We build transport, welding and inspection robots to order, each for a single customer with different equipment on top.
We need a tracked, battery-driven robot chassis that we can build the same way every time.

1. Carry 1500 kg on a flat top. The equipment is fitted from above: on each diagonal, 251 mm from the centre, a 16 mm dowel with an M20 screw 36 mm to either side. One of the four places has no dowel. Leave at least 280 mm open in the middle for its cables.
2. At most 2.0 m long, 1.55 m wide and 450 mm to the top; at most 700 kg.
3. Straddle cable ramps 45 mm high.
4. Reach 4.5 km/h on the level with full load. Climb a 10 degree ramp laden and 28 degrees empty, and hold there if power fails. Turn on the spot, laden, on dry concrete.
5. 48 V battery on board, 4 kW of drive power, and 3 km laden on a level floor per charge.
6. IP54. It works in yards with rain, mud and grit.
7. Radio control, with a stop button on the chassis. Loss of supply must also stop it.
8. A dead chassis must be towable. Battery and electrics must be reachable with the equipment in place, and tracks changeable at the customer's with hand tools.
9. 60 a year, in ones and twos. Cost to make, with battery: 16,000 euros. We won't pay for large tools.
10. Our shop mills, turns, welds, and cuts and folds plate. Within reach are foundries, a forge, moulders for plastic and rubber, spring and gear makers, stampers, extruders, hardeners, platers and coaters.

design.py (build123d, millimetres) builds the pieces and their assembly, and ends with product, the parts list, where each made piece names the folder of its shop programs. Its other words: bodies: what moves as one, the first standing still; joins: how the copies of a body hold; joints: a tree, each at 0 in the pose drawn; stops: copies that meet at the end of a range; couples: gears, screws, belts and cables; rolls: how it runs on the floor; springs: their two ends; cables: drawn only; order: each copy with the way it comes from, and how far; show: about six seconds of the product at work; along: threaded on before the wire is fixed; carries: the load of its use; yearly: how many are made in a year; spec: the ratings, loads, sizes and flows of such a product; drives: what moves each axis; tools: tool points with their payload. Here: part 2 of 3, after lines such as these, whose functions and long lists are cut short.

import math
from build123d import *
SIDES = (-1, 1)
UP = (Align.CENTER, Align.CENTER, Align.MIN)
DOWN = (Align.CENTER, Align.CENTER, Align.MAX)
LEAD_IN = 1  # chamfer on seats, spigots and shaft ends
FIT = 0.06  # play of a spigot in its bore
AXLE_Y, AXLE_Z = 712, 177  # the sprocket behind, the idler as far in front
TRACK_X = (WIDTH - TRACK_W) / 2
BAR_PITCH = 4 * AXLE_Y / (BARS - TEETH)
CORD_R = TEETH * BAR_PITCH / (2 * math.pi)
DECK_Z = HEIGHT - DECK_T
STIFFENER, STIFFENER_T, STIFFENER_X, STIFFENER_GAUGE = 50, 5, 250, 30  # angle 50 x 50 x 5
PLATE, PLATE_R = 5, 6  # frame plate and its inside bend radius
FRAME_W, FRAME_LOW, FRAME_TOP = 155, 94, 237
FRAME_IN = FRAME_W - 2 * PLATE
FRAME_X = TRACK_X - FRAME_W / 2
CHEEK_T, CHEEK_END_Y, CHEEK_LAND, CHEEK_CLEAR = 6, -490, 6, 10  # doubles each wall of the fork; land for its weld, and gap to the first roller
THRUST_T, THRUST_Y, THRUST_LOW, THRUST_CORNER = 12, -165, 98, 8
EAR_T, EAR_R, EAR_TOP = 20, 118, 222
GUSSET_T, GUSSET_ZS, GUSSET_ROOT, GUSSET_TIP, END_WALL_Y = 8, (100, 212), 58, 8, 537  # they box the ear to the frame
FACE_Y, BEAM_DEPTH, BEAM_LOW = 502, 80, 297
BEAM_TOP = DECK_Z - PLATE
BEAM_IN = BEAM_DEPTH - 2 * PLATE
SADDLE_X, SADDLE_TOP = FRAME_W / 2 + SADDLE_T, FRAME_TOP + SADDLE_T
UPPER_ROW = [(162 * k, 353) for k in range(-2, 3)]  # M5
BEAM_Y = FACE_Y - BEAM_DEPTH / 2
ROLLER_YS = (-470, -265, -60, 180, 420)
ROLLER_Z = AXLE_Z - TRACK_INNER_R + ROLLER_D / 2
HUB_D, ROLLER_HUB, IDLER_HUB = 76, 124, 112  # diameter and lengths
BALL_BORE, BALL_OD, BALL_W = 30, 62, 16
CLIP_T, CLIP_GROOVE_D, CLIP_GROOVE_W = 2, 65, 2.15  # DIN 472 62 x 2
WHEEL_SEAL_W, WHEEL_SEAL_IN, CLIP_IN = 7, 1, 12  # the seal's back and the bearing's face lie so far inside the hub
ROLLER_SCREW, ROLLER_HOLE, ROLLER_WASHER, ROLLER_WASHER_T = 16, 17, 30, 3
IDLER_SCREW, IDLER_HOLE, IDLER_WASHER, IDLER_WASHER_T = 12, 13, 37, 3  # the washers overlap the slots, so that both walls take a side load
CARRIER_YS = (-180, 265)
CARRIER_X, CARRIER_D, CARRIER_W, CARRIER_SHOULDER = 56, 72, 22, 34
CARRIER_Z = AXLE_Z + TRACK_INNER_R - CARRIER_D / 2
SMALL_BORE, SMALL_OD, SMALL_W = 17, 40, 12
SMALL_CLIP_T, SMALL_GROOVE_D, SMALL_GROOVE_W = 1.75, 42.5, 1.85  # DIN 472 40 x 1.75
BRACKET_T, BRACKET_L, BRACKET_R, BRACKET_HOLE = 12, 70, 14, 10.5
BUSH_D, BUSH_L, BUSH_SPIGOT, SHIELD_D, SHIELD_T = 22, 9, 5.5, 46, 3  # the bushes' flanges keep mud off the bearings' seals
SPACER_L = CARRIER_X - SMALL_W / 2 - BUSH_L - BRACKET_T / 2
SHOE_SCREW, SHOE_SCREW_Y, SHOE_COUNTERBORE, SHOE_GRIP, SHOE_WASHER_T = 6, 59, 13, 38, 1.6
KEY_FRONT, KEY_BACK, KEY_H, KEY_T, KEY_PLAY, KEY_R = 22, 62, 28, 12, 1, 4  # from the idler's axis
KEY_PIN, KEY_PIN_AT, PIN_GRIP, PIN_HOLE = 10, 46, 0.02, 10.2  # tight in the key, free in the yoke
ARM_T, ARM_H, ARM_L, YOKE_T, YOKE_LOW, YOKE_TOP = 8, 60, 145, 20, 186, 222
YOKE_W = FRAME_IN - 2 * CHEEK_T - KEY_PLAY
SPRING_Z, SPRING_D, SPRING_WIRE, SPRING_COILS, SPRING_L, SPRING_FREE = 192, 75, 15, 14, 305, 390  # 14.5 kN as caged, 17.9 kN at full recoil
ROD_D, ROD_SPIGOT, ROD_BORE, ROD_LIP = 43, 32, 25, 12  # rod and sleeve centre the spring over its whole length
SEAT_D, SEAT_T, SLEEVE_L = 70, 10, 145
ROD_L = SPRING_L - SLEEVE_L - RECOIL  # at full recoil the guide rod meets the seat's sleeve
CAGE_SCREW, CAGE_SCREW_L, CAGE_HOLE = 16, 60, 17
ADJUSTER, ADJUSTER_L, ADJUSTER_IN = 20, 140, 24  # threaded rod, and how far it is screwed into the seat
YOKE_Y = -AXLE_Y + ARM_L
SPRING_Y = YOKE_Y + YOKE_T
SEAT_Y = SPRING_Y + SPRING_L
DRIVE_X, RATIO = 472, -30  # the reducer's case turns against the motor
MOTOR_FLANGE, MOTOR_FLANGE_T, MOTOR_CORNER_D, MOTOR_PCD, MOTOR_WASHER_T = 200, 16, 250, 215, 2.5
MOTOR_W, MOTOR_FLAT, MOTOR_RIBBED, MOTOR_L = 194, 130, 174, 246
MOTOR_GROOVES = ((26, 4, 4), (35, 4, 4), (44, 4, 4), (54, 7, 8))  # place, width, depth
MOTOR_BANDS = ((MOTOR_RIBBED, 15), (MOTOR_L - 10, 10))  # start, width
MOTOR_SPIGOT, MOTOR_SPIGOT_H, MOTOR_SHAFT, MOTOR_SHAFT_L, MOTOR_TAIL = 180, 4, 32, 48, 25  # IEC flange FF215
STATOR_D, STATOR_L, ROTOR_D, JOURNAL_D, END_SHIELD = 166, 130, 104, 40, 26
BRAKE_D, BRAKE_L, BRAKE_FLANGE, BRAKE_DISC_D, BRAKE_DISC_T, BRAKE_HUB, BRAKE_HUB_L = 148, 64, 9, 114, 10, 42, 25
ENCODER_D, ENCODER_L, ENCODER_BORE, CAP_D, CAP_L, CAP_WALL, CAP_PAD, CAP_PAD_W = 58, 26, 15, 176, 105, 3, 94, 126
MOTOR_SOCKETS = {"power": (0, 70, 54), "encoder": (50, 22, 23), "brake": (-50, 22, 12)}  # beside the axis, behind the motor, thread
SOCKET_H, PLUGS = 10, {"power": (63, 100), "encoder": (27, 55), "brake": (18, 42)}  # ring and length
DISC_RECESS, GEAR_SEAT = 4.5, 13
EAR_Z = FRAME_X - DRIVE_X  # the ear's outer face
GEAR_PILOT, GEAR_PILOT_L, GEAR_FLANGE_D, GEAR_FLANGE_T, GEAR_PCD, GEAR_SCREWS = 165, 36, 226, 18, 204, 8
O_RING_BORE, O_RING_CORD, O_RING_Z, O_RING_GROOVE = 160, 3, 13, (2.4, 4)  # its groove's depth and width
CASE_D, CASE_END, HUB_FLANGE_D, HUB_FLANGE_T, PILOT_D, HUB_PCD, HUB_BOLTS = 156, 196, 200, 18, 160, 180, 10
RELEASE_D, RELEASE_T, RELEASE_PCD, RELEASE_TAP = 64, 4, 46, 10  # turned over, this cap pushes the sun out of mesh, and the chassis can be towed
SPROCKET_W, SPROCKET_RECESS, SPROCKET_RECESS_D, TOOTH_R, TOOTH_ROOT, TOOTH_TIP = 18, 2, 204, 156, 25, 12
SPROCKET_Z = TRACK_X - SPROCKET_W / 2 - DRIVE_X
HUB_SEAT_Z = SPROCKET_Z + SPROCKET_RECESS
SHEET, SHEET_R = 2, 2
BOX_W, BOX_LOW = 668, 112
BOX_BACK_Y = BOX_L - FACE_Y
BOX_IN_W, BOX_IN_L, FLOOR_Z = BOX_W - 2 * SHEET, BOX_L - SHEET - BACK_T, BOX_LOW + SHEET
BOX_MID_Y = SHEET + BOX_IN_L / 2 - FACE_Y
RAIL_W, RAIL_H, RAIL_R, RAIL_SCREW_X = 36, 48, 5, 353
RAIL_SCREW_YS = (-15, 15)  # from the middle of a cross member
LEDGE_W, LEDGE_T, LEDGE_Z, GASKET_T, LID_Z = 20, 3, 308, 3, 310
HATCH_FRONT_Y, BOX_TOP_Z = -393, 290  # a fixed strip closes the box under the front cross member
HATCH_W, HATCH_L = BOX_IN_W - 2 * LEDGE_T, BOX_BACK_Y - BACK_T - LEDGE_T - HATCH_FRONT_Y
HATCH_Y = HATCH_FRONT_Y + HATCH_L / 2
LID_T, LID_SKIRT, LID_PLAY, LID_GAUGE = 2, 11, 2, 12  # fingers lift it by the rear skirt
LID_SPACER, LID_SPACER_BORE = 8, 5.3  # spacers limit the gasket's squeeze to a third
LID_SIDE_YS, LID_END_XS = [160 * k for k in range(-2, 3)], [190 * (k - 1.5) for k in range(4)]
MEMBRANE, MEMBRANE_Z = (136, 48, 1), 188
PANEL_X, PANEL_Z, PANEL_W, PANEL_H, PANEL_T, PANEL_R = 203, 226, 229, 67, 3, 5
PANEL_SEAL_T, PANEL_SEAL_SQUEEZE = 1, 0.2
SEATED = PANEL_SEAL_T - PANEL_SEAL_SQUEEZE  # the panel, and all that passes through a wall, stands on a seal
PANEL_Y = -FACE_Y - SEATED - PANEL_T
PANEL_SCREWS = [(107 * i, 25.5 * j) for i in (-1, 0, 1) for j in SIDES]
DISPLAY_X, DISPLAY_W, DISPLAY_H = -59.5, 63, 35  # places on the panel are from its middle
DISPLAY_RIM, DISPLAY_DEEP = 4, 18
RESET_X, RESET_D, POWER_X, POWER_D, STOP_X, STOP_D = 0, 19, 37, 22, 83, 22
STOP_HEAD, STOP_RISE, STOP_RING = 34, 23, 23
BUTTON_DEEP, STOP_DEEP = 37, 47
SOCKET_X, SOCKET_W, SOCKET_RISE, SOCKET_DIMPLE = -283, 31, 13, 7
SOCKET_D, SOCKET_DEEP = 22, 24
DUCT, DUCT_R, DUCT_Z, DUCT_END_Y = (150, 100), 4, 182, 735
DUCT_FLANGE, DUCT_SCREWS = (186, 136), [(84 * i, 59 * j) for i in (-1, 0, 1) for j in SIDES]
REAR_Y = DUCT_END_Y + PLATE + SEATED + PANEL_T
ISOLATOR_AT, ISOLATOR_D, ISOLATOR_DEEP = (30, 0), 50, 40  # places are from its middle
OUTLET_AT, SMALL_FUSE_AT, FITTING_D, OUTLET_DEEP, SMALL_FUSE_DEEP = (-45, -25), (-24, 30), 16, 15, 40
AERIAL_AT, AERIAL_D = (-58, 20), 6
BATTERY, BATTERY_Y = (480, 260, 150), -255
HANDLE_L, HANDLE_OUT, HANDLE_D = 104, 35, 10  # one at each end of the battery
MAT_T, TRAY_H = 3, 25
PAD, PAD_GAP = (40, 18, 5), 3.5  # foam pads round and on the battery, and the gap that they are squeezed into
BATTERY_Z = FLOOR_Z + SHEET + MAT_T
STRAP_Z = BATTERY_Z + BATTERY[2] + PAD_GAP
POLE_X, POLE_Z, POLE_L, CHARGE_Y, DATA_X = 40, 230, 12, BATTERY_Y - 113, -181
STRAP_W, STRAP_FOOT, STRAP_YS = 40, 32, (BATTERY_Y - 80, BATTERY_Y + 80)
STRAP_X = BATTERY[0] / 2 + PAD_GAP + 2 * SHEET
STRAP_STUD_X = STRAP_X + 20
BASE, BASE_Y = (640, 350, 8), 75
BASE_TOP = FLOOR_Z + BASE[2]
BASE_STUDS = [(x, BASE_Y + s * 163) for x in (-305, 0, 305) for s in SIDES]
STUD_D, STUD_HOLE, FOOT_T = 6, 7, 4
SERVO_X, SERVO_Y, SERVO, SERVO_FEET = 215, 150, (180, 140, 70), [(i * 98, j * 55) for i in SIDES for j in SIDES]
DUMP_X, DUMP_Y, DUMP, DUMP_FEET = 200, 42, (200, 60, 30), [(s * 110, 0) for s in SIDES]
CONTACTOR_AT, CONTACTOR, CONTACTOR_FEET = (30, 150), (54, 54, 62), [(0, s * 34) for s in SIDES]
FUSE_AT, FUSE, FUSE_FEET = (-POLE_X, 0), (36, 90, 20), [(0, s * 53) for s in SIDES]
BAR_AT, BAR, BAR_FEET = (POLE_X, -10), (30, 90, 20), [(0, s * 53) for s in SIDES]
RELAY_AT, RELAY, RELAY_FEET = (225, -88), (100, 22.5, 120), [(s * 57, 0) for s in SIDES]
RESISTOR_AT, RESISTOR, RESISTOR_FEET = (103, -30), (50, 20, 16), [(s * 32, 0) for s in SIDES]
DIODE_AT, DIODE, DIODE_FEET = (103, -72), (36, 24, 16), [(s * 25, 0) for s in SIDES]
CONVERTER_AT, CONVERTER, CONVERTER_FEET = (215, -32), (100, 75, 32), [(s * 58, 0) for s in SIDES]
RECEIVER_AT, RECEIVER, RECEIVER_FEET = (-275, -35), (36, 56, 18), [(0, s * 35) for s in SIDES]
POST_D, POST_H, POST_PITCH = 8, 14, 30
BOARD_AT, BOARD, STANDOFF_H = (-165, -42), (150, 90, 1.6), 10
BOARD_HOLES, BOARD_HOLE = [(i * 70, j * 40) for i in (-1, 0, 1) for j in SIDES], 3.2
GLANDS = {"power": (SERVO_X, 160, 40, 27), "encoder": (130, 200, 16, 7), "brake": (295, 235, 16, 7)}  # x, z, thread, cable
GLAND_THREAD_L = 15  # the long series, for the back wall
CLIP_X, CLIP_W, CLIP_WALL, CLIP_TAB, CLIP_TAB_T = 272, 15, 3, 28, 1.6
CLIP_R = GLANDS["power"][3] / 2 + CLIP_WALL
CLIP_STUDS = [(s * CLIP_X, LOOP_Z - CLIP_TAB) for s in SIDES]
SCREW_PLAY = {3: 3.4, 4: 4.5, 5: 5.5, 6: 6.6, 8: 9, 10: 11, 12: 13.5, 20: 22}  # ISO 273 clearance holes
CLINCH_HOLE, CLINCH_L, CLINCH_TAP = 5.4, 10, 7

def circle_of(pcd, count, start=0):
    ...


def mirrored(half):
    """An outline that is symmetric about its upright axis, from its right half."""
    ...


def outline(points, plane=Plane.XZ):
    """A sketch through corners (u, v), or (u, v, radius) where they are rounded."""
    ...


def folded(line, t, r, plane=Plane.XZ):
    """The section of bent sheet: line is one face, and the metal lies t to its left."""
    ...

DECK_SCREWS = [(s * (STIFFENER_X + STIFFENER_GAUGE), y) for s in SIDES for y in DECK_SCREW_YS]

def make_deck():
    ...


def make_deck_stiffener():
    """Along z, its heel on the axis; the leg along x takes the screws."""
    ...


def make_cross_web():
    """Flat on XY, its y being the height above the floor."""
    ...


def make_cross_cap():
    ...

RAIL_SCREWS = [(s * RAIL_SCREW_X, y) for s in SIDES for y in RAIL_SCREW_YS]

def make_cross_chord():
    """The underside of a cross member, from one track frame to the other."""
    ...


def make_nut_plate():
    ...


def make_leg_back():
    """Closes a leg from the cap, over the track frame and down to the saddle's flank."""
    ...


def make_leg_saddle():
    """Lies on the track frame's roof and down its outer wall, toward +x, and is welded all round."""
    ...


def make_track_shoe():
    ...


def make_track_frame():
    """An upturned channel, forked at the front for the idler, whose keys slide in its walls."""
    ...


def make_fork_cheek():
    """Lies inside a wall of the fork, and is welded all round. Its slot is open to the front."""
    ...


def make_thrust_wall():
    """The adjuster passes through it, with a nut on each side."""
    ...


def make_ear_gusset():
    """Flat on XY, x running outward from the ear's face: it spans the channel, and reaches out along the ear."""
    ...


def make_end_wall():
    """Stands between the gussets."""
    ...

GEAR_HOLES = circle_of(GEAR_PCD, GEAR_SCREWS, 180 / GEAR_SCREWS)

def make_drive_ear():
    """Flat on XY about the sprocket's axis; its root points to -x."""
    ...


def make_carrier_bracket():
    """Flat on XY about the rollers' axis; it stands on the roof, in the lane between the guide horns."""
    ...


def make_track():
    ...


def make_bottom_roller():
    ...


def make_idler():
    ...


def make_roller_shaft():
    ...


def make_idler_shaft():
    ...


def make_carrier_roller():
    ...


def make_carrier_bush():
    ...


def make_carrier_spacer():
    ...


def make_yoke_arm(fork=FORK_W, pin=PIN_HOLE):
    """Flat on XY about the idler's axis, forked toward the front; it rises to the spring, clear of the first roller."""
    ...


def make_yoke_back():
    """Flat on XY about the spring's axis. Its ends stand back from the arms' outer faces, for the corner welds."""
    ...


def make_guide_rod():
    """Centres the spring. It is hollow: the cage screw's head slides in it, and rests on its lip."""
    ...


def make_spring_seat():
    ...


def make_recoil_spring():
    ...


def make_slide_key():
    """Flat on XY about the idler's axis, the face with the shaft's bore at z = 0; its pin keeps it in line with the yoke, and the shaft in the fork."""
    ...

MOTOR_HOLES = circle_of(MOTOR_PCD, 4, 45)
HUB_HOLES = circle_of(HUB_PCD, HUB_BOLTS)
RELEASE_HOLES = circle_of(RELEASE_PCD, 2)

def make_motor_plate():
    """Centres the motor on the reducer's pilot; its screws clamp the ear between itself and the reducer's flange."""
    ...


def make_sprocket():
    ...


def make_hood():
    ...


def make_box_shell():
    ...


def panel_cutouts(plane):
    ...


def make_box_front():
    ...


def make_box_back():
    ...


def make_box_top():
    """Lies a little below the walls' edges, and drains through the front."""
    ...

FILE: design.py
def make_ledge(length, screws):
    """Mitred angle, along x with its heel on the axis; upside down, the flange that takes the screws lying along y."""
    with BuildPart() as ledge:
        with BuildSketch(Plane.YZ):
            Rectangle(LEDGE_W, LEDGE_T, align=Align.MIN)
            Rectangle(LEDGE_T, LEDGE_W, align=Align.MIN)
        extrude(amount=length, both=True)
        extrude(outline(mirrored([(length / 2, 0), (length / 2 + LEDGE_W, LEDGE_W)]), Plane.XY), LEDGE_W, mode=Mode.INTERSECT)
        with Locations([(x, LID_GAUGE) for x in screws]):
            Hole(5 / 2)
    return ledge.part


def make_side_ledge():
    return make_ledge(HATCH_L, LID_SIDE_YS)


def make_end_ledge():
    return make_ledge(HATCH_W, LID_END_XS)


LID_SCREWS = [(s * (HATCH_W / 2 + LID_GAUGE), y) for s in SIDES for y in LID_SIDE_YS] + [(x, s * (HATCH_L / 2 + LID_GAUGE)) for s in SIDES for x in LID_END_XS]


def make_lid():
    x, y = (size / 2 + LEDGE_W + LID_PLAY for size in (HATCH_W, HATCH_L))
    with BuildPart() as lid:
        extrude(folded(mirrored([(-x, -LID_SKIRT), (-x, 0)]), LID_T, LID_T), y - LID_T, both=True)
        extrude(folded(mirrored([(-y, -LID_SKIRT), (-y, 0)]), LID_T, LID_T, Plane.YZ), x - LID_T - 1, both=True)
        with Locations(LID_SCREWS):
            Hole(SCREW_PLAY[5] / 2)
    return lid.part


def make_lid_gasket():
    with BuildPart() as gasket:
        with BuildSketch():
            RectangleRounded(HATCH_W + 2 * LEDGE_W, HATCH_L + 2 * LEDGE_W, 4)
            RectangleRounded(HATCH_W, HATCH_L, 4, mode=Mode.SUBTRACT)
            with Locations(LID_SCREWS):
                Circle(LID_SPACER / 2, mode=Mode.SUBTRACT)
        extrude(amount=GASKET_T)
    return gasket.part


DUCT_L = DUCT_END_Y - BOX_BACK_Y


def duct_bore():
    with BuildSketch() as bore:
        RectangleRounded(DUCT[0] - 2 * SHEET, DUCT[1] - 2 * SHEET, DUCT_R - SHEET)
    return bore.sketch


def make_duct():
    with BuildPart() as duct:
        with BuildSketch():
            RectangleRounded(*DUCT, DUCT_R)
            add(duct_bore(), mode=Mode.SUBTRACT)
        extrude(amount=DUCT_L / 2, both=True)
    return duct.part


def rear_outline(hole):
    with BuildSketch() as rear:
        RectangleRounded(*DUCT_FLANGE, PANEL_R)
        with Locations(DUCT_SCREWS):
            Circle(hole / 2, mode=Mode.SUBTRACT)
    return rear.sketch


def make_duct_frame(hole, t):
    with BuildPart() as frame:
        extrude(rear_outline(hole), t)
        extrude(duct_bore(), t, mode=Mode.SUBTRACT)
    return frame.part


def make_duct_flange():
    return make_duct_frame(4, PLATE)


def make_rear_gasket():
    return make_duct_frame(SCREW_PLAY[4], PANEL_SEAL_T)


def make_rear_panel():
    with BuildPart() as panel:
        extrude(rear_outline(SCREW_PLAY[4]), PANEL_T)
        for at, d in ((ISOLATOR_AT, ISOLATOR_D), (OUTLET_AT, FITTING_D), (SMALL_FUSE_AT, FITTING_D), (AERIAL_AT, AERIAL_D)):
            with Locations(at):
                Hole((d + 0.3) / 2)
    return panel.part


RAIL_HOLES = [(RAIL_SCREW_X - BOX_W / 2, s * BEAM_Y + y) for s in SIDES for y in RAIL_SCREW_YS]


def make_hanger_rail():
    with BuildPart() as rail:
        extrude(folded([(RAIL_W, 0), (0, 0), (0, -RAIL_H)], PLATE, RAIL_R), FACE_Y, both=True)
        with Locations(RAIL_HOLES):
            Hole(SCREW_PLAY[8] / 2, PLATE)
    return rail.part


def panel_outline():
    with BuildSketch() as panel:
        RectangleRounded(PANEL_W, PANEL_H, PANEL_R)
        with Locations(PANEL_SCREWS):
            Circle(SCREW_PLAY[4] / 2, mode=Mode.SUBTRACT)
    return panel.sketch


def make_panel():
    with BuildPart() as panel:
        extrude(panel_outline(), PANEL_T)
        with Locations((DISPLAY_X, 0)):
            Box(DISPLAY_W + 0.4, DISPLAY_H + 0.4, PANEL_T, align=UP, mode=Mode.SUBTRACT)
        for x, d in ((RESET_X, RESET_D), (POWER_X, POWER_D), (STOP_X, STOP_D)):
            with Locations((x, 0)):
                Hole((d + 0.3) / 2)
    return panel.part


def make_panel_gasket():
    with BuildPart() as gasket:
        extrude(panel_outline(), PANEL_SEAL_T)
        extrude(panel_cutouts(Plane.XY), PANEL_SEAL_T, mode=Mode.SUBTRACT)
    return gasket.part


def make_battery_tray():
    x, y = (size / 2 + PAD_GAP + SHEET for size in BATTERY[:2])
    bend = SHEET + SHEET_R
    with BuildPart() as tray:
        extrude(folded(mirrored([(-x, TRAY_H), (-x, 0)]), SHEET, SHEET_R), y - bend, both=True)
        extrude(folded(mirrored([(-y, TRAY_H), (-y, 0)]), SHEET, SHEET_R, Plane.YZ), x - bend - 1, both=True)
    return tray.part


def make_battery_mat():
    with BuildPart() as mat:
        with BuildSketch():
            RectangleRounded(BATTERY[0] - 6, BATTERY[1] - 6, 5)
        extrude(amount=MAT_T)
    return mat.part


def make_battery_pad():
    with BuildPart() as pad:
        Box(*PAD, align=UP)
    return pad.part


def make_battery_strap():
    high = STRAP_Z - FLOOR_Z
    with BuildPart() as strap:
        extrude(folded(mirrored([(-STRAP_X - STRAP_FOOT, 0), (-STRAP_X, 0), (-STRAP_X, high)]), SHEET, SHEET_R), STRAP_W / 2, both=True)
        with Locations([(s * STRAP_STUD_X, 0, SHEET) for s in SIDES]):
            Hole(STUD_HOLE / 2, SHEET)
    return strap.part


UNITS = [*(((s * x, y), feet) for s in SIDES for x, y, feet in ((SERVO_X, SERVO_Y, SERVO_FEET), (DUMP_X, DUMP_Y, DUMP_FEET))), (CONTACTOR_AT, CONTACTOR_FEET),
         (FUSE_AT, FUSE_FEET), (BAR_AT, BAR_FEET), (RELAY_AT, RELAY_FEET), (RESISTOR_AT, RESISTOR_FEET), (DIODE_AT, DIODE_FEET),
         (CONVERTER_AT, CONVERTER_FEET), (RECEIVER_AT, RECEIVER_FEET)]
UNIT_SCREWS = [(x + u, y + v) for (x, y), feet in UNITS for u, v in feet]
STANDOFFS = [(BOARD_AT[0] + x, BOARD_AT[1] + y) for x, y in BOARD_HOLES]


def make_equipment_plate():
    """Lies on the box's floor and spreads the heat of the drives and their braking resistors into it."""
    with BuildPart() as plate:
        with BuildSketch():
            with Locations((0, BASE_Y)):
                RectangleRounded(BASE[0], BASE[1], 8)
        extrude(amount=BASE[2])
        for spots, d in ((BASE_STUDS, STUD_HOLE), (UNIT_SCREWS, 5), (STANDOFFS, 3)):
            with Locations(spots):
                Hole(d / 2)
    return plate.part


def make_controller_board():
    with BuildPart() as board:
        Box(*BOARD, align=UP)
        with Locations(BOARD_HOLES):
            Hole(BOARD_HOLE / 2)
    return board.part


# ---------------------------------------------------------------- bought: motor and reducer
def motor_section(plane, width):
    """Square, its corners cut back for the flange screws."""
    with BuildSketch(plane) as section:
        Rectangle(width, MOTOR_FLAT)
        Rectangle(MOTOR_FLAT, width)
    return section.sketch


def make_motor_housing():
    with BuildPart() as housing:
        extrude(motor_section(Plane.XY, MOTOR_W), -MOTOR_L)
        with BuildSketch():
            with PolarLocations(MOTOR_W / 2, 4):
                for place, width, depth in MOTOR_GROOVES:
                    with Locations([(0, s * place) for s in SIDES]):
                        Rectangle(2 * depth, width)
        extrude(amount=-MOTOR_RIBBED, mode=Mode.SUBTRACT)
        for start, width in MOTOR_BANDS:
            extrude(motor_section(Plane.XY.offset(-start), MOTOR_FLANGE - 2), -width)
        with BuildSketch():
            Rectangle(MOTOR_FLANGE, MOTOR_FLANGE)
            Circle(MOTOR_CORNER_D / 2, mode=Mode.INTERSECT)
            with Locations(MOTOR_HOLES):
                Circle(SCREW_PLAY[12] / 2, mode=Mode.SUBTRACT)
        extrude(amount=-MOTOR_FLANGE_T)
        Cylinder((MOTOR_SPIGOT - FIT) / 2, MOTOR_SPIGOT_H, align=UP)
        with Locations((0, 0, -MOTOR_L / 2)):
            Cylinder(STATOR_D / 2, MOTOR_L - 2 * END_SHIELD, mode=Mode.SUBTRACT)
        Hole(JOURNAL_D / 2 + 0.05)
    return housing.part


def make_motor_stator():
    with BuildPart() as stator:
        with Locations((0, 0, -MOTOR_L / 2)):
            Cylinder(STATOR_D / 2, STATOR_L)
            Cylinder(STATOR_D / 2 - 10, STATOR_L + 50)  # winding heads
            Hole(ROTOR_D / 2 + 1)
    return stator.part


BRAKE_END = -MOTOR_L - BRAKE_L
MOTOR_KEY, TAIL_KEY = (10, 3), (8, 3)  # DIN 6885 keys: width, and height above the shaft


def keyed(plane, d, key, play=0):
    with BuildSketch(plane) as section:
        Circle(d / 2 + play)
        Rectangle(d / 2 + key[1] + play, key[0] + 2 * play, align=(Align.MIN, Align.CENTER))
    return section.sketch


def make_motor_rotor():
    with BuildPart() as rotor:
        with Locations((0, 0, -MOTOR_L / 2)):
            Cylinder(ROTOR_D / 2, STATOR_L)
            Cylinder(JOURNAL_D / 2 + 5, MOTOR_L - 2 * END_SHIELD - 0.4)
            Cylinder(JOURNAL_D / 2, MOTOR_L)
        Cylinder(MOTOR_SHAFT / 2, MOTOR_SHAFT_L, align=UP)
        chamfer(rotor.edges().sort_by(Axis.Z)[-1], LEAD_IN)
        extrude(keyed(Plane.XY.offset(10), MOTOR_SHAFT, MOTOR_KEY), MOTOR_SHAFT_L - 14)
        with Locations((0, 0, -MOTOR_L)):
            Cylinder(MOTOR_TAIL / 2, BRAKE_L - 1, align=DOWN)
            Cylinder(ENCODER_BORE / 2, BRAKE_L + ENCODER_L - 6, align=DOWN)
        extrude(keyed(Plane.XY.offset(-MOTOR_L - BRAKE_FLANGE), MOTOR_TAIL, TAIL_KEY), -BRAKE_HUB_L)
    return rotor.part


def make_motor_brake():
    """Flange, armature plate and the coil's pot; springs close it."""
    with BuildPart() as brake:
        with Locations((0, 0, -MOTOR_L)):
            Cylinder(BRAKE_D / 2, BRAKE_L, align=DOWN)
        with Locations((0, 0, -MOTOR_L - BRAKE_FLANGE - BRAKE_DISC_T / 2)):
            Cylinder(BRAKE_D / 2, BRAKE_DISC_T + 0.4, mode=Mode.SUBTRACT)
            with PolarLocations(BRAKE_D / 2 - 10, 3):
                Cylinder(6.5, BRAKE_DISC_T + 0.4)
        Hole(BRAKE_HUB / 2 + 0.5, -BRAKE_END)
    return brake.part


def make_motor_brake_disc():
    face = Plane.XY.offset(-MOTOR_L - BRAKE_FLANGE)
    with BuildPart() as disc:
        with Locations(face):
            Cylinder(BRAKE_DISC_D / 2, BRAKE_DISC_T, align=DOWN)
            Cylinder(BRAKE_HUB / 2, BRAKE_HUB_L, align=DOWN)
        extrude(keyed(face, MOTOR_TAIL, TAIL_KEY), -BRAKE_HUB_L, mode=Mode.SUBTRACT)
    return disc.part


def make_motor_encoder():
    with BuildPart() as encoder:
        with Locations((0, 0, BRAKE_END)):
            Cylinder(ENCODER_D / 2, ENCODER_L, align=DOWN)
            Cylinder(ENCODER_BORE / 2 + 0.5, ENCODER_L - 4, align=DOWN, mode=Mode.SUBTRACT)
        with Locations((0, 0, BRAKE_END - ENCODER_L / 2)):
            Cylinder(ENCODER_D / 2 - 4, 4, mode=Mode.SUBTRACT)
    return encoder.part


def make_motor_code_disc():
    with BuildPart() as disc:
        with Locations((0, 0, BRAKE_END - ENCODER_L / 2)):
            Cylinder(ENCODER_D / 2 - 5, 2)
            Hole(ENCODER_BORE / 2)
    return disc.part


def socket_plane(kind):
    beside, behind, _ = MOTOR_SOCKETS[kind]
    return Plane(origin=(beside, -CAP_PAD, -MOTOR_L - behind), x_dir=(1, 0, 0), z_dir=(0, -1, 0))


def make_motor_cap():
    with BuildPart() as cap:
        with Locations((0, 0, -MOTOR_L)):
            Cylinder(CAP_D / 2, CAP_L, align=DOWN)
            fillet(cap.edges().sort_by(Axis.Z)[0], 4)
            Box(CAP_PAD_W, CAP_PAD, CAP_L, align=(Align.CENTER, Align.MAX, Align.MAX))  # terminal box
            Box(CAP_PAD_W - 2 * CAP_WALL, CAP_PAD - CAP_WALL, CAP_L - CAP_WALL, align=(Align.CENTER, Align.MAX, Align.MAX), mode=Mode.SUBTRACT)
            Cylinder(CAP_D / 2 - CAP_WALL, CAP_L - CAP_WALL, align=DOWN, mode=Mode.SUBTRACT)
        for kind, (*_, thread) in MOTOR_SOCKETS.items():
            with Locations(socket_plane(kind)):
                Cylinder(thread / 2, SOCKET_H, align=UP)
    return cap.part


def make_plug(kind):
    thread, (d, length) = MOTOR_SOCKETS[kind][2], PLUGS[kind]
    with BuildPart() as plug:
        Cylinder(d / 2, length / 3, align=UP)  # coupling ring
        Cylinder(d / 2 - 2, length, align=UP)
        chamfer(plug.edges().sort_by(Axis.Z)[-1], 2)
        Cylinder(thread / 2, SOCKET_H + 1, align=UP, mode=Mode.SUBTRACT)
    return plug.part


# Inside the reducer, from the flange outward: face seal, two angular contact bearings, output stage, input stage; balls and teeth are not drawn
CASE_Z, BEARINGS_END, OUTPUT_STAGE_END, COVER_Z = EAR_Z + GEAR_FLANGE_T + 2, 112, 152, CASE_END - 12
COUPLING_R, COUPLING_END, SUN_R, SUN_GEAR_R, SPINDLE_R, RING_GEAR_R = 25, 56, 10, 15, 50, 68


def make_reducer_housing():
    """The standing spindle, with the output stage's carrier at its end."""
    pilot, start, flange_z = (GEAR_PILOT - FIT) / 2, EAR_Z - GEAR_PILOT_L, EAR_Z + GEAR_FLANGE_T
    (deep, wide), room, carrier = O_RING_GROOVE, pilot - 12, RING_GEAR_R - 6
    section = [(room, start), (pilot - LEAD_IN, start), (pilot, start + LEAD_IN), (pilot, O_RING_Z - wide / 2), (pilot - deep, O_RING_Z - wide / 2), (pilot - deep, O_RING_Z + wide / 2),
               (pilot, O_RING_Z + wide / 2), (pilot, EAR_Z), (GEAR_FLANGE_D / 2, EAR_Z), (GEAR_FLANGE_D / 2, flange_z), (SPINDLE_R, flange_z), (SPINDLE_R, BEARINGS_END),
               (carrier, BEARINGS_END), (carrier, OUTPUT_STAGE_END), (SUN_R + 2, OUTPUT_STAGE_END), (SUN_R + 2, COUPLING_END + 0.2),
               (COUPLING_R + 0.05, COUPLING_END + 0.2), (COUPLING_R + 0.05, EAR_Z), (room, EAR_Z)]
    with BuildPart() as housing:
        revolve(outline(section), Axis.Z)
        with Locations(GEAR_HOLES):
            Hole(12 / 2, flange_z)
    return housing.part


def make_reducer_input():
    """The coupling for the motor's keyed shaft, and the first sun on its long shaft."""
    start, end = OUTPUT_STAGE_END + 0.2, COVER_Z - 0.2
    with BuildPart() as sun:
        revolve(outline([(0, 10), (COUPLING_R, 10), (COUPLING_R, COUPLING_END), (SUN_R, COUPLING_END), (SUN_R, start), (SUN_GEAR_R, start), (SUN_GEAR_R, end), (0, end)]), Axis.Z)
        extrude(keyed(Plane.XY, MOTOR_SHAFT, MOTOR_KEY, 0.02), MOTOR_SHAFT_L + 1, mode=Mode.SUBTRACT)
    return sun.part


def make_reducer_output():
    """The turning case: ring gear, sprocket flange and cover, with the oil's fill and level plugs."""
    r, pilot, back, bore = CASE_D / 2, (PILOT_D - FIT) / 2, HUB_SEAT_Z - HUB_FLANGE_T, SPINDLE_R + 0.05
    pilot_end = SPROCKET_Z + SPROCKET_W
    section = [(bore, CASE_Z), (r, CASE_Z), (r, back, 4), (HUB_FLANGE_D / 2, back), (HUB_FLANGE_D / 2, HUB_SEAT_Z), (pilot, HUB_SEAT_Z), (pilot, pilot_end), (r, pilot_end + 3),
               (r, CASE_END, 5), (0, CASE_END), (0, COVER_Z), (RING_GEAR_R, COVER_Z), (RING_GEAR_R, BEARINGS_END - 0.2), (bore, BEARINGS_END - 0.2)]
    with BuildPart() as case:
        revolve(outline(section), Axis.Z)
        with Locations([(x, y, back) for x, y in HUB_HOLES]):
            Cylinder(10 / 2, HUB_FLANGE_T, align=UP, mode=Mode.SUBTRACT)
        with Locations([(x, y, CASE_END) for x, y in RELEASE_HOLES]):
            Hole(6 / 2, RELEASE_TAP)
        with Locations([(x, y, CASE_END) for x, y in circle_of(CASE_D - 44, 2, 90)]):
            Cylinder(9, 3, align=UP)
    return case.part


def make_reducer_cap():
    with BuildPart() as cap:
        with Locations((0, 0, CASE_END)):
            Cylinder(RELEASE_D / 2, RELEASE_T, align=UP)
            Cylinder(SUN_R, 3 * RELEASE_T, align=UP)
        chamfer(cap.edges().sort_by(Axis.Z)[-1], 2)
        with Locations(RELEASE_HOLES):
            Hole(SCREW_PLAY[6] / 2, 2 * CASE_END)
    return cap.part


# ---------------------------------------------------------------- bought: bearings, seals and fasteners
def make_ball_inner(bore, od, width):
    with BuildPart() as ring:
        Cylinder((bore + 0.32 * (od - bore)) / 2, width, align=UP)
        Hole(bore / 2)
        fillet(ring.edges().filter_by(GeomType.CIRCLE).group_by(SortBy.RADIUS)[0], bore / 30)
    return ring.part


def make_ball_outer(bore, od, width):
    """With its balls and seals, which lie a little below the faces."""
    gap, ring_r = (bore + 0.32 * (od - bore)) / 2 + 0.05, (od - 0.3 * (od - bore)) / 2
    with BuildPart() as ring:
        revolve(outline([(gap, 0.3), (ring_r, 0.3), (ring_r, 0), (od / 2, 0), (od / 2, width), (ring_r, width), (ring_r, width - 0.3), (gap, width - 0.3)]), Axis.Z)
    return ring.part


def make_lip_seal(d, od, width):
    """Its back is at z = 0; a sealing lip and a dust lip ride on the shaft."""
    r, room = d / 2, (od - d) / 2
    ring = [(r + a * room, b * width) for a, b in ((0.93, 0), (1, 0.1), (1, 1), (0.76, 1), (0.72, 0.28))]
    lips = [(r + a * width, b * width) for a, b in ((0.3, 0.28), (0.36, 0.95), (0.23, 0.95), (0, 0.72), (0.15, 0.3), (0, 0.1), (0, 0))]
    with BuildPart() as seal:
        revolve(outline(ring + lips), Axis.Z)
    return seal.part


def make_circlip(groove, t, wide, lug, gap, eye=2.5):
    """DIN 472, sprung into its groove; the ring thins toward its lugs."""
    outer = groove / 2
    reach, aside = outer - lug + eye, gap / 2 + eye
    turn = math.asin(aside / reach)
    with BuildPart() as clip:
        with BuildSketch() as flat:
            Circle(outer + wide)
            with Locations((0, -0.2 * wide)):
                Circle(outer - 0.8 * wide, mode=Mode.SUBTRACT)
            with Locations(Rot(0, 0, math.degrees(turn)) * Pos(-gap / 4, -outer)):
                Rectangle(2 * eye + gap / 2, 2 * lug)
            mirror(about=Plane.YZ)
            Circle(outer, mode=Mode.INTERSECT)
            Rectangle(gap, groove, align=(Align.CENTER, Align.MAX), mode=Mode.SUBTRACT)
            fillet(flat.vertices(), 0.2 * wide)
            with Locations([(s * aside, -reach * math.cos(turn)) for s in SIDES]):
                Circle(eye / 2, mode=Mode.SUBTRACT)
        extrude(amount=t)
    return clip.part


def make_o_ring():
    with BuildPart() as ring:
        Torus((O_RING_BORE + O_RING_CORD) / 2, O_RING_CORD / 2)
    return ring.part


def hexagon(flats, z=0):
    with BuildSketch(Plane.XY.offset(z)) as sketch:
        RegularPolygon(flats / 2, 6, major_radius=False)
    return sketch.sketch


CAP_HEADS = {3: (5.5, 2.5), 5: (8.5, 4), 6: (10, 5), 10: (16, 8), 12: (18, 10), 16: (24, 14)}  # ISO 4762: head, key
BUTTON_HEADS = {4: (7.6, 2.5), 5: (9.5, 3), 8: (14, 5)}  # ISO 7380: head, key
HEX_HEADS = {10: (16, 6.4)}  # ISO 4017: flats, height


def make_cap_screw(d, length):
    head, key = CAP_HEADS[d]
    with BuildPart() as screw:
        Cylinder(head / 2, d, align=UP)
        chamfer(screw.edges().sort_by(Axis.Z)[-1], d / 12)
        Cylinder(d / 2, length, align=DOWN)
        extrude(hexagon(key, d), -d / 2, mode=Mode.SUBTRACT)
    return screw.part


def make_button_screw(d, length):
    (head, key), high = BUTTON_HEADS[d], 0.55 * d
    with BuildPart() as screw:
        with BuildSketch(Plane.XZ):
            with BuildLine():
                Polyline((0.62 * key, high), (0, high), (0, -length), (d / 2, -length), (d / 2, 0), (head / 2, 0), (head / 2, 0.15 * high))
                RadiusArc((head / 2, 0.15 * high), (0.62 * key, high), -0.7 * head)
            make_face()
        revolve(axis=Axis.Z)
        extrude(hexagon(key, high), -0.6 * high, mode=Mode.SUBTRACT)
    return screw.part


def make_hex_bolt(d, length):
    flats, high = HEX_HEADS[d]
    with BuildPart() as bolt:
        extrude(hexagon(flats), high)
        Cylinder(d / 2, length, align=DOWN)
    return bolt.part


def make_adjuster():
    with BuildPart() as rod:
        Cylinder(ADJUSTER / 2, ADJUSTER_L, align=DOWN)
    return rod.part


def make_key_pin():
    with BuildPart() as pin:
        Cylinder(KEY_PIN / 2, ARM_T + KEY_T, align=UP)
        chamfer(pin.edges().filter_by(GeomType.CIRCLE), LEAD_IN)
    return pin.part

def make_nut(d, flats, high, collar=None):
    """collar: diameter, start and height of a flange or of a nylon insert."""
    with BuildPart() as nut:
        extrude(hexagon(flats), high)
        if collar:
            with Locations((0, 0, collar[1])):
                Cylinder(collar[0] / 2, collar[2], align=UP)
        Hole(d / 2)
    return nut.part


def make_washer(bore, od, t):
    with BuildPart() as washer:
        Cylinder(od / 2, t, align=UP)
        Hole(bore / 2)
    return washer.part


def make_sealing_washer(bore, od):
    return make_washer(bore + 0.1, od, PANEL_SEAL_T)


def make_socket_seal():
    with BuildPart() as seal:
        with BuildSketch():
            RectangleRounded(SOCKET_W, SOCKET_W, 4)
            Circle((SOCKET_D + 0.1) / 2, mode=Mode.SUBTRACT)
        extrude(amount=PANEL_SEAL_T)
    return seal.part


def make_stud(length):
    """Self-clinching; its head lies flush with the sheet, under the powder coat."""
    with BuildPart() as stud:
        Cylinder(STUD_D / 2, length, align=UP)
        chamfer(stud.edges().sort_by(Axis.Z)[-1], 0.6)
    return stud.part


def make_clinch_nut():
    """Closed at its far end, so that no water follows the screw into the box."""
    with BuildPart() as nut:
        Cylinder(7.9 / 2, 2, align=UP)
        Cylinder(6 / 2, CLINCH_L, align=UP)
        Cylinder(CLINCH_HOLE / 2, 0.9, align=DOWN)
        Cylinder(4 / 2, 2 * CLINCH_TAP, mode=Mode.SUBTRACT)
    return nut.part


def make_standoff():
    with BuildPart() as standoff:
        extrude(hexagon(5.5), STANDOFF_H)
        Cylinder(3 / 2, 6, align=DOWN)
        with Locations((0, 0, STANDOFF_H)):
            Hole(3 / 2, 7)
    return standoff.part


# ---------------------------------------------------------------- bought: electrics; what sits in a wall has the outer face at z = 0
def make_battery():
    with BuildPart() as battery:
        Box(*BATTERY, align=UP)
        fillet(battery.edges().filter_by(Axis.Z), 6)
        with Locations([Location((s * POLE_X, BATTERY[1] / 2, POLE_Z - BATTERY_Z), (-90, 0, 0)) for s in SIDES]):
            Cylinder(9, POLE_L, align=UP)
        with Locations(Location((DATA_X, BATTERY[1] / 2, POLE_Z - BATTERY_Z), (-90, 0, 0))):
            Cylinder(6, POLE_L, align=UP)
        with Locations(Location((-BATTERY[0] / 2, CHARGE_Y - BATTERY_Y, PANEL_Z - BATTERY_Z), (0, -90, 0))):
            Box(24, 16, POLE_L, align=UP)
        for s in SIDES:
            with BuildLine() as bow:
                FilletPolyline(*((s * (BATTERY[0] / 2 + out), y * HANDLE_L / 2, POLE_Z - BATTERY_Z) for out, y in ((0, -1), (HANDLE_OUT, -1), (HANDLE_OUT, 1), (0, 1))), radius=HANDLE_D)
            with BuildSketch(Plane(bow.line @ 0, z_dir=bow.line % 0)):
                Circle(HANDLE_D / 2)
            sweep(path=bow.line)
    return battery.part


def unit_foot(body, feet):
    """The flange by which a unit is screwed down."""
    with BuildSketch() as foot:
        Rectangle(*(max(body[k], 2 * abs(feet[0][k]) + 14) for k in (0, 1)))
        with Locations(feet):
            Circle(SCREW_PLAY[5] / 2, mode=Mode.SUBTRACT)
    return foot.sketch


def make_unit(body, feet, posts, post_d=POST_D, rounded=3):
    """A boxed unit with terminal posts on its top."""
    with BuildPart() as unit:
        Box(*body, align=UP)
        fillet(unit.edges().filter_by(Axis.Z), rounded)
        extrude(unit_foot(body, feet), FOOT_T)
        with Locations([(x, y, body[2]) for x, y in posts]):
            Cylinder(post_d / 2, POST_H, align=UP)
    return unit.part


SERVO_POSTS = {"plus": (0, -POST_PITCH / 2), "minus": (0, -3 * POST_PITCH / 2), "bus": (55, 20), "resistor": (-55, 20)}
SERVO_PORT, SERVO_POWER_Z, SERVO_ENCODER_Z = 14, GLANDS["power"][1] - BASE_TOP, 63


def make_servo_drive():
    with BuildPart() as drive:
        add(make_unit(SERVO, SERVO_FEET, SERVO_POSTS.values()))
        for z, width, high in ((SERVO_POWER_Z, 90, 32), (SERVO_ENCODER_Z, 32, 12)):  # phase terminals, encoder socket
            with Locations((0, (SERVO[1] + SERVO_PORT) / 2, z)):
                Box(width, SERVO_PORT, high)
    return drive.part


CONTACTOR_POSTS = {"in": (0, POST_PITCH / 2), "out": (0, -POST_PITCH / 2), "coil": (-18, 0), "mirror": (18, 0)}
FUSE_POSTS = {"in": (0, -POST_PITCH), "out": (0, POST_PITCH)}
BAR_POSTS = {"battery": (0, -POST_PITCH), "small": (0, 0), "drives": (0, POST_PITCH)}
RELAY_POSTS = {name: (16 * (k - 2.5), 0) for k, name in enumerate(("board", "reset", "mirror", "out", "in", "stop"))}
DUMP_POST = (SERVO_POSTS["resistor"][0], 0)
RESISTOR_POSTS = {"in": (18, 0), "out": (-18, 0)}
DIODE_POSTS = {"anode": (10, 0), "cathode": (-10, 0)}
CONVERTER_POSTS = {"plus": (24, 22), "minus": (-35, 22), "out": (-35, -10)}
RECEIVER_POSTS = {"data": (0, -18), "aerial": (0, 18)}


def make_gland(d, cable):
    flats = 1.2 * d + 1
    with BuildPart() as gland:
        extrude(hexagon(flats), 0.3 * d)
        Cylinder(flats / 2 - 1, 1.2 * d, align=UP)
        fillet(gland.edges().sort_by(Axis.Z)[-1], d / 6)
        Cylinder(d / 2, GLAND_THREAD_L, align=DOWN)
        Hole(cable / 2 + 0.3)
    return gland.part


def make_cable_clip():
    """Its tab lies on z = 0 about the stud; the cable runs along x."""
    with BuildPart() as clip:
        with BuildSketch():
            Circle(CLIP_W / 2)
            Rectangle(CLIP_W, CLIP_TAB, align=(Align.CENTER, Align.MAX))
            Circle(SCREW_PLAY[STUD_D] / 2, mode=Mode.SUBTRACT)
        extrude(amount=CLIP_TAB_T)
        with Locations(Location((0, -CLIP_TAB, CLIP_R), (0, 90, 0))):
            Cylinder(CLIP_R, CLIP_W)
            Hole(CLIP_R - CLIP_WALL)
    return clip.part


def make_socket():
    with BuildPart() as socket:
        with BuildSketch():
            RectangleRounded(SOCKET_W, SOCKET_W, 4)
        extrude(amount=4)
        Cylinder(SOCKET_W / 2 - 0.5, SOCKET_RISE, align=UP)  # its screw cap
        chamfer(socket.edges().sort_by(Axis.Z)[-1], 1)
        with Locations((0, 0, SOCKET_RISE)):
            Hole(SOCKET_DIMPLE / 2, 0.6)
        Cylinder(SOCKET_D / 2, SOCKET_DEEP, align=DOWN)
    return socket.part


def make_fitting(cap_d, cap_h, deep):
    """A round fitting with a screw cap, for a hole of FITTING_D."""
    with BuildPart() as fitting:
        extrude(hexagon(20), 4)
        Cylinder(cap_d / 2, cap_h, align=UP)
        chamfer(fitting.edges().sort_by(Axis.Z)[-1], 1)
        Cylinder(FITTING_D / 2, 12, align=DOWN)
        Cylinder(FITTING_D / 2 - 2, deep, align=DOWN)
    return fitting.part


def make_push_button(d):
    with BuildPart() as button:
        Cylinder(d / 2 + 1.5, 2, align=UP)
        chamfer(button.edges().sort_by(Axis.Z)[-1], 1.2)
        Cylinder(0.38 * d, 2.4, align=UP)
        Cylinder(d / 2, 16, align=DOWN)
        Cylinder(d / 2 - 1, BUTTON_DEEP, align=DOWN)
    return button.part


STOP_COLLAR, STOP_STEM = 7, 16


def make_stop_body():
    with BuildPart() as body:
        Cylinder(29.5 / 2, STOP_COLLAR, align=UP)
        Cylinder(STOP_D / 2, 13, align=DOWN)
        with Locations((0, 0, STOP_COLLAR)):
            Hole(STOP_STEM / 2 + 0.1, 12)
    return body.part


def make_stop_head():
    with BuildPart() as head:
        with Locations((0, 0, STOP_RISE)):
            Cylinder(STOP_HEAD / 2, 12, align=DOWN)
            fillet(head.edges().sort_by(Axis.Z)[-1], 4)
            Torus(STOP_RING / 2, 0.6, mode=Mode.SUBTRACT)
            Cylinder(STOP_STEM / 2, STOP_RISE, align=DOWN)
    return head.part


def make_stop_contacts():
    with BuildPart() as contacts:
        with Locations((0, 0, -13)):
            Box(36, 20, STOP_DEEP - 13, align=DOWN)
    return contacts.part


def make_display():
    with BuildPart() as display:
        Box(DISPLAY_W, DISPLAY_H, PANEL_T, align=DOWN)
        with Locations((0, 0, -PANEL_T)):
            Box(DISPLAY_W + 2 * DISPLAY_RIM, DISPLAY_H + 2 * DISPLAY_RIM, DISPLAY_DEEP, align=DOWN)
    return display.part


def make_isolator():
    with BuildPart() as isolator:
        Cylinder(ISOLATOR_D / 2 + 7, 10, align=UP)
        Box(ISOLATOR_D, 12, 32, align=UP)  # its handle
        Cylinder(ISOLATOR_D / 2, ISOLATOR_DEEP - POST_H, align=DOWN)
        with Locations([(s * POST_PITCH / 2, 0) for s in SIDES]):
            Cylinder(POST_D / 2, ISOLATOR_DEEP, align=DOWN)
    return isolator.part


def make_aerial():
    with BuildPart() as aerial:
        Cylinder(5, 60, align=UP)
        fillet(aerial.edges().sort_by(Axis.Z)[-1], 3)
        Cylinder(AERIAL_D / 2, 12, align=DOWN)
    return aerial.part


def make_membrane():
    with BuildPart() as membrane:
        Box(*MEMBRANE, align=UP)
    return membrane.part


# ---------------------------------------------------------------- places
def facing(at, z_dir, x_dir=None):
    return Plane(origin=at, z_dir=z_dir, x_dir=x_dir or ((0, 1, 0) if z_dir[0] else (1, 0, 0))).location


def upright(y):
    """For a flat piece that stands across the chassis; its z points forward from y."""
    return facing((0, y, 0), (0, -1, 0))


def outward(side, x, y, z):
    return Pos(side * x, y, z) * Rot(0, 90 * side, 0)


def ends(places, at, inward=False):
    """Two places on each axle, at from its middle; z points out, or in."""
    return [p * Rot(180 * flip, 0, 0) * Pos(0, 0, at) * Rot(180 * inward, 0, 0) for p in places for flip in (1, 0)]


def under(spots, z):
    """For screws that go in from below."""
    return [Location((x, y, z), (180, 0, 0)) for x, y in spots]


def on_back(x, z):
    return facing((x, BOX_BACK_Y, z), (0, 1, 0))


def on_panel(x, z=0):
    return facing((PANEL_X + x, PANEL_Y, PANEL_Z + z), (0, -1, 0))


def on_rear(x, z):
    return facing((x, REAR_Y, DUCT_Z + z), (0, 1, 0))


def seated(place):
    return place * Pos(0, 0, SEATED)


def behind(place, wall):
    """For the nut on the far side of a wall."""
    return place * Pos(0, 0, -wall) * Rot(180, 0, 0)


ROLLERS = [outward(1, s * TRACK_X, y, ROLLER_Z) for s in SIDES for y in ROLLER_YS]
IDLERS = [outward(1, s * TRACK_X, -AXLE_Y, AXLE_Z) for s in SIDES]
CARRIER_AXLES = [outward(1, s * TRACK_X, y, CARRIER_Z) for s in SIDES for y in CARRIER_YS]
CARRIERS = ends(CARRIER_AXLES, CARRIER_X)
CARRIER_END = CARRIER_X + SMALL_W / 2 + BUSH_L
SHOES = [(s * TRACK_X + lane * CARRIER_X, end * BEAM_Y) for s in SIDES for end in SIDES for lane in SIDES]
SHOE_SEATS = [Pos(x, y + s * SHOE_SCREW_Y, SADDLE_TOP + SHOE_GRIP) for x, y in SHOES for s in SIDES]
KEYS = [facing((s * TRACK_X + way * YOKE_W / 2, -AXLE_Y, AXLE_Z), (way, 0, 0)) for s in SIDES for way in SIDES]
DRIVES = [outward(s, DRIVE_X, AXLE_Y, AXLE_Z) for s in SIDES]
MESH = math.degrees((AXLE_Y - BAR_PITCH / 2) % BAR_PITCH / CORD_R)  # a tooth stands in the last window of the upper run
OUTPUTS = [p * Rot(0, 0, s * MESH) for p, s in zip(DRIVES, SIDES)]
POWER_GLANDS = [on_back(s * GLANDS["power"][0], GLANDS["power"][1]) for s in SIDES]
SIGNAL_GLANDS = [on_back(s * GLANDS[kind][0], GLANDS[kind][1]) for s in SIDES for kind in ("encoder", "brake")]
CLIPS = [on_back(*at) for at in CLIP_STUDS]
FITTINGS = [on_rear(*OUTLET_AT), on_rear(*SMALL_FUSE_AT)]
CHARGING = facing((SOCKET_X, -FACE_Y, PANEL_Z), (0, -1, 0))
BARRELS = [on_panel(POWER_X), on_panel(STOP_X)]
PAD_Z = FLOOR_Z + TRAY_H - PAD[1] / 2 - 1
TRAY_PADS = [*(facing((s * (BATTERY[0] / 2 + PAD_GAP), y, PAD_Z), (-s, 0, 0)) for s in SIDES for y in STRAP_YS),
             *(facing((x * BATTERY[0] / 3, BATTERY_Y + s * (BATTERY[1] / 2 + PAD_GAP), PAD_Z), (0, -s, 0)) for s in SIDES for x in SIDES)]
STRAP_PADS = [facing((s * (BATTERY[0] / 2 - PAD[1]), y, STRAP_Z), (0, 0, -1), (0, 1, 0)) for y in STRAP_YS for s in SIDES]


def in_hubs(depth, inward=False):
    """A place in each end of every roller and idler, so far inside the hub."""
    return [*ends(ROLLERS, ROLLER_HUB / 2 - depth, inward), *ends(IDLERS, IDLER_HUB / 2 - depth, inward)]


def on_spring(y, way=1):
    """A place on the axis of each recoil spring; z points astern, or ahead."""
    return [facing((s * TRACK_X, y, SPRING_Z), (0, way, 0), (-way, 0, 0)) for s in SIDES]


def copies(piece, places):
    return [place * piece for place in places]


if __name__ == "__main__":
    assembly = Compound(children=[
        Pos(0, 0, DECK_Z) * make_deck(),  # Deck-1
        *copies(make_deck_stiffener(), [facing((s * STIFFENER_X, 0, DECK_Z), (0, s, 0), (s, 0, 0)) for s in SIDES]),  # Deck stiffener
        *copies(make_cap_screw(10, 16), under(DECK_SCREWS, DECK_Z - STIFFENER_T)),  # Deck screw
        *copies(make_cross_web(), [upright(s * BEAM_Y + y) for s in SIDES for y in (-BEAM_IN / 2, BEAM_DEPTH / 2)]),  # Cross web
        *copies(make_cross_cap(), [Pos(0, s * BEAM_Y, BEAM_TOP) for s in SIDES]),  # Cross cap
        *copies(make_cross_chord(), [Pos(0, s * BEAM_Y, 0) for s in SIDES]),  # Cross chord
        *copies(make_nut_plate(), [Pos(side * RAIL_SCREW_X, s * BEAM_Y, BEAM_LOW + PLATE) for s in SIDES for side in SIDES]),  # Nut plate
        *copies(make_leg_back(), [Pos(0, s * BEAM_Y, 0) * Rot(0, 0, turn) for s in SIDES for turn in (180, 0)]),  # Leg back
        *copies(make_track_frame(), [Pos(s * TRACK_X, 0, 0) for s in SIDES]),  # Track frame
        *copies(make_leg_saddle(), [Pos(s * TRACK_X, end * BEAM_Y, 0) * Rot(0, 0, 180 * (s < 0)) for s in SIDES for end in SIDES]),  # Leg saddle
        *copies(make_track_shoe(), [facing((x, y, SADDLE_TOP), (1, 0, 0)) for x, y in SHOES]),  # Track shoe
        *copies(make_washer(6.4, 12, SHOE_WASHER_T), SHOE_SEATS),  # Shoe washer
        *copies(make_cap_screw(SHOE_SCREW, 45), [p * Pos(0, 0, SHOE_WASHER_T) for p in SHOE_SEATS]),  # Shoe screw
        *copies(make_fork_cheek(), [Pos(s * TRACK_X + x, 0, 0) for s in SIDES for x in (-FRAME_IN / 2, FRAME_IN / 2 - CHEEK_T)]),  # Fork cheek
        *copies(make_thrust_wall(), [Pos(s * TRACK_X, 0, 0) * upright(THRUST_Y + THRUST_T) for s in SIDES]),  # Thrust wall
        *copies(make_end_wall(), [Pos(s * TRACK_X, 0, 0) * upright(END_WALL_Y + PLATE) for s in SIDES]),  # End wall
        *copies(make_drive_ear(), [facing((x, AXLE_Y, AXLE_Z), (1, 0, 0)) for x in (-FRAME_X, FRAME_X - EAR_T)]),  # Drive ear
        *copies(make_ear_gusset(), [Location((s * FRAME_X, 0, z + GUSSET_T * (s < 0)), (0, 180 * (s < 0), 0)) for s in SIDES for z in GUSSET_ZS]),  # Ear gusset
        *copies(make_carrier_bracket(), [facing((s * TRACK_X - BRACKET_T / 2, y, CARRIER_Z), (1, 0, 0)) for s in SIDES for y in CARRIER_YS]),  # Carrier bracket
        *copies(make_track(), [Pos(s * TRACK_X, 0, AXLE_Z) for s in SIDES]),  # Track
        *copies(make_bottom_roller(), ROLLERS),  # Bottom roller
        *copies(make_roller_shaft(), ROLLERS),  # Roller shaft
        *copies(make_idler(), IDLERS),  # Idler
        *copies(make_idler_shaft(), IDLERS),  # Idler shaft
        *copies(make_ball_inner(BALL_BORE, BALL_OD, BALL_W), in_hubs(CLIP_IN + BALL_W)),  # Wheel bearing inner ring
        *copies(make_ball_outer(BALL_BORE, BALL_OD, BALL_W), in_hubs(CLIP_IN + BALL_W)),  # Wheel bearing outer ring
        *copies(make_circlip(CLIP_GROOVE_D, CLIP_T, 5.5, 7.3, 8.1), in_hubs(CLIP_IN)),  # Wheel circlip
        *copies(make_lip_seal(BALL_BORE, BALL_OD, WHEEL_SEAL_W), in_hubs(WHEEL_SEAL_IN, inward=True)),  # Wheel seal
        *copies(make_washer(ROLLER_HOLE, ROLLER_WASHER, ROLLER_WASHER_T), ends(ROLLERS, FRAME_W / 2)),  # Roller washer
        *copies(make_cap_screw(ROLLER_SCREW, 30), ends(ROLLERS, FRAME_W / 2 + ROLLER_WASHER_T)),  # Roller screw
        *copies(make_washer(IDLER_HOLE, IDLER_WASHER, IDLER_WASHER_T), ends(IDLERS, YOKE_W / 2 + KEY_T)),  # Idler washer
        *copies(make_cap_screw(IDLER_SCREW, 35), ends(IDLERS, YOKE_W / 2 + KEY_T + IDLER_WASHER_T)),  # Idler screw
        *copies(make_carrier_roller(), CARRIERS),  # Carrier roller
        *copies(make_ball_inner(SMALL_BORE, SMALL_OD, SMALL_W), [p * Pos(0, 0, -SMALL_W / 2) for p in CARRIERS]),  # Carrier bearing inner ring
        *copies(make_ball_outer(SMALL_BORE, SMALL_OD, SMALL_W), [p * Pos(0, 0, -SMALL_W / 2) for p in CARRIERS]),  # Carrier bearing outer ring
        *copies(make_circlip(SMALL_GROOVE_D, SMALL_CLIP_T, 3.9, 5.8, 7), [p * Pos(0, 0, SMALL_W / 2) for p in CARRIERS]),  # Carrier circlip
        *copies(make_carrier_bush(), ends(CARRIERS, SMALL_W / 2, inward=True)),  # Carrier bush
        *copies(make_carrier_spacer(), ends(CARRIER_AXLES, (BRACKET_T + SPACER_L) / 2)),  # Carrier spacer
        *copies(make_hex_bolt(10, 160), [behind(p, CARRIER_END) for p in CARRIER_AXLES]),  # Carrier bolt
        *copies(make_nut(10, 16, 8.4, (15, 8.4, 3)), [p * Pos(0, 0, CARRIER_END) for p in CARRIER_AXLES]),  # Carrier nut
        *copies(make_yoke_arm(), [facing((s * TRACK_X + x, -AXLE_Y, AXLE_Z), (1, 0, 0)) for s in SIDES for x in (-YOKE_W / 2, YOKE_W / 2 - ARM_T)]),  # Yoke arm
        *copies(make_yoke_back(), on_spring(YOKE_Y)),  # Yoke back
        *copies(make_guide_rod(), on_spring(SPRING_Y)),  # Guide rod
        *copies(make_slide_key(), KEYS),  # Slide key
        *copies(make_key_pin(), [p * Pos(KEY_PIN_AT, 0, -ARM_T) for p in KEYS]),  # Key pin
        *copies(make_recoil_spring(), on_spring(SPRING_Y)),  # Recoil spring
        *copies(make_spring_seat(), on_spring(SEAT_Y, -1)),  # Spring seat
        *copies(make_cap_screw(CAGE_SCREW, CAGE_SCREW_L), on_spring(SPRING_Y + ROD_L - ROD_LIP, -1)),  # Cage screw
        *copies(make_adjuster(), on_spring(SEAT_Y + SEAT_T - ADJUSTER_IN + ADJUSTER_L)),  # Adjuster
        *copies(make_nut(ADJUSTER, 30, 18), on_spring(THRUST_Y, -1)),  # Adjuster nut
        *copies(make_nut(ADJUSTER, 30, 10), on_spring(THRUST_Y + THRUST_T)),  # Adjuster lock nut
        *copies(make_sprocket(), OUTPUTS),  # Sprocket
        *copies(make_cap_screw(10, 30), [p * Pos(x, y, SPROCKET_Z + SPROCKET_W - SPROCKET_RECESS) for p in OUTPUTS for x, y in HUB_HOLES]),  # Sprocket bolt
        *copies(make_motor_plate(), DRIVES),  # Motor plate
        *copies(make_o_ring(), [p * Pos(0, 0, O_RING_Z) for p in DRIVES]),  # Reducer O-ring
        *copies(make_reducer_housing(), DRIVES),  # Reducer housing
        *copies(make_reducer_input(), DRIVES),  # Reducer input
        *copies(make_reducer_output(), OUTPUTS),  # Reducer output
        *copies(make_reducer_cap(), OUTPUTS),  # Reducer cap
        *copies(make_cap_screw(6, 12), [p * Pos(x, y, CASE_END + RELEASE_T) for p in OUTPUTS for x, y in RELEASE_HOLES]),  # Reducer cap screw
        *copies(make_cap_screw(12, 45), [p * q for p in DRIVES for q in under(GEAR_HOLES, GEAR_SEAT)]),  # Reducer screw
        *copies(make_motor_housing(), DRIVES),  # Motor housing
        *copies(make_motor_stator(), DRIVES),  # Motor stator
        *copies(make_motor_rotor(), DRIVES),  # Motor rotor
        *copies(make_motor_brake(), DRIVES),  # Motor brake
        *copies(make_motor_brake_disc(), DRIVES),  # Motor brake disc
        *copies(make_motor_encoder(), DRIVES),  # Motor encoder
        *copies(make_motor_code_disc(), DRIVES),  # Motor code disc
        *copies(make_motor_cap(), DRIVES),  # Motor cap
        *copies(make_washer(12.2, 18, MOTOR_WASHER_T), [p * q for p in DRIVES for q in under(MOTOR_HOLES, -MOTOR_FLANGE_T)]),  # Motor washer
        *copies(make_cap_screw(12, 35), [p * q for p in DRIVES for q in under(MOTOR_HOLES, -MOTOR_FLANGE_T - MOTOR_WASHER_T)]),  # Motor screw
        *copies(make_plug("power"), [p * socket_plane("power").location for p in DRIVES]),  # Power plug
        *copies(make_plug("encoder"), [p * socket_plane("encoder").location for p in DRIVES]),  # Signal plug
        *copies(make_plug("brake"), [p * socket_plane("brake").location for p in DRIVES]),  # Brake plug
        Pos(0, 0, 0) * make_hood(),  # Hood-1
        *copies(make_button_screw(5, 8), [facing((x, FACE_Y + SHEET, z), (0, 1, 0)) for x, z in UPPER_ROW]),  # Hood screw
        Pos(0, BOX_MID_Y, 0) * make_box_shell(),  # Box shell-1
        upright(SHEET - FACE_Y) * make_box_front(),  # Box front-1
        upright(BOX_BACK_Y) * make_box_back(),  # Box back-1
        Pos(0, SHEET - FACE_Y, BOX_TOP_Z) * make_box_top(),  # Box top-1
        *copies(make_side_ledge(), [facing((s * HATCH_W / 2, HATCH_Y, LEDGE_Z), (0, 0, -1), (0, s, 0)) for s in SIDES]),  # Side ledge
        *copies(make_end_ledge(), [facing((0, HATCH_Y + s * HATCH_L / 2, LEDGE_Z), (0, 0, -1), (-s, 0, 0)) for s in SIDES]),  # End ledge
        facing((0, BOX_BACK_Y + DUCT_L / 2, DUCT_Z), (0, 1, 0)) * make_duct(),  # Duct-1
        facing((0, DUCT_END_Y, DUCT_Z), (0, 1, 0)) * make_duct_flange(),  # Duct flange-1
        *copies(make_hanger_rail(), [Rot(0, 0, turn) * Pos(BOX_W / 2, 0, BEAM_LOW) for turn in (180, 0)]),  # Hanger rail
        *copies(make_button_screw(8, 20), under([(x, s * BEAM_Y + y) for s in SIDES for x, y in RAIL_SCREWS], BEAM_LOW - PLATE)),  # Rail screw
        Pos(0, HATCH_Y, LEDGE_Z) * make_lid_gasket(),  # Lid gasket-1
        *copies(make_washer(LID_SPACER_BORE, LID_SPACER, LID_Z - LEDGE_Z), [Pos(x, HATCH_Y + y, LEDGE_Z) for x, y in LID_SCREWS]),  # Lid spacer
        Pos(0, HATCH_Y, LID_Z) * make_lid(),  # Lid-1
        *copies(make_button_screw(5, 10), [Pos(x, HATCH_Y + y, LID_Z + LID_T) for x, y in LID_SCREWS]),  # Lid screw
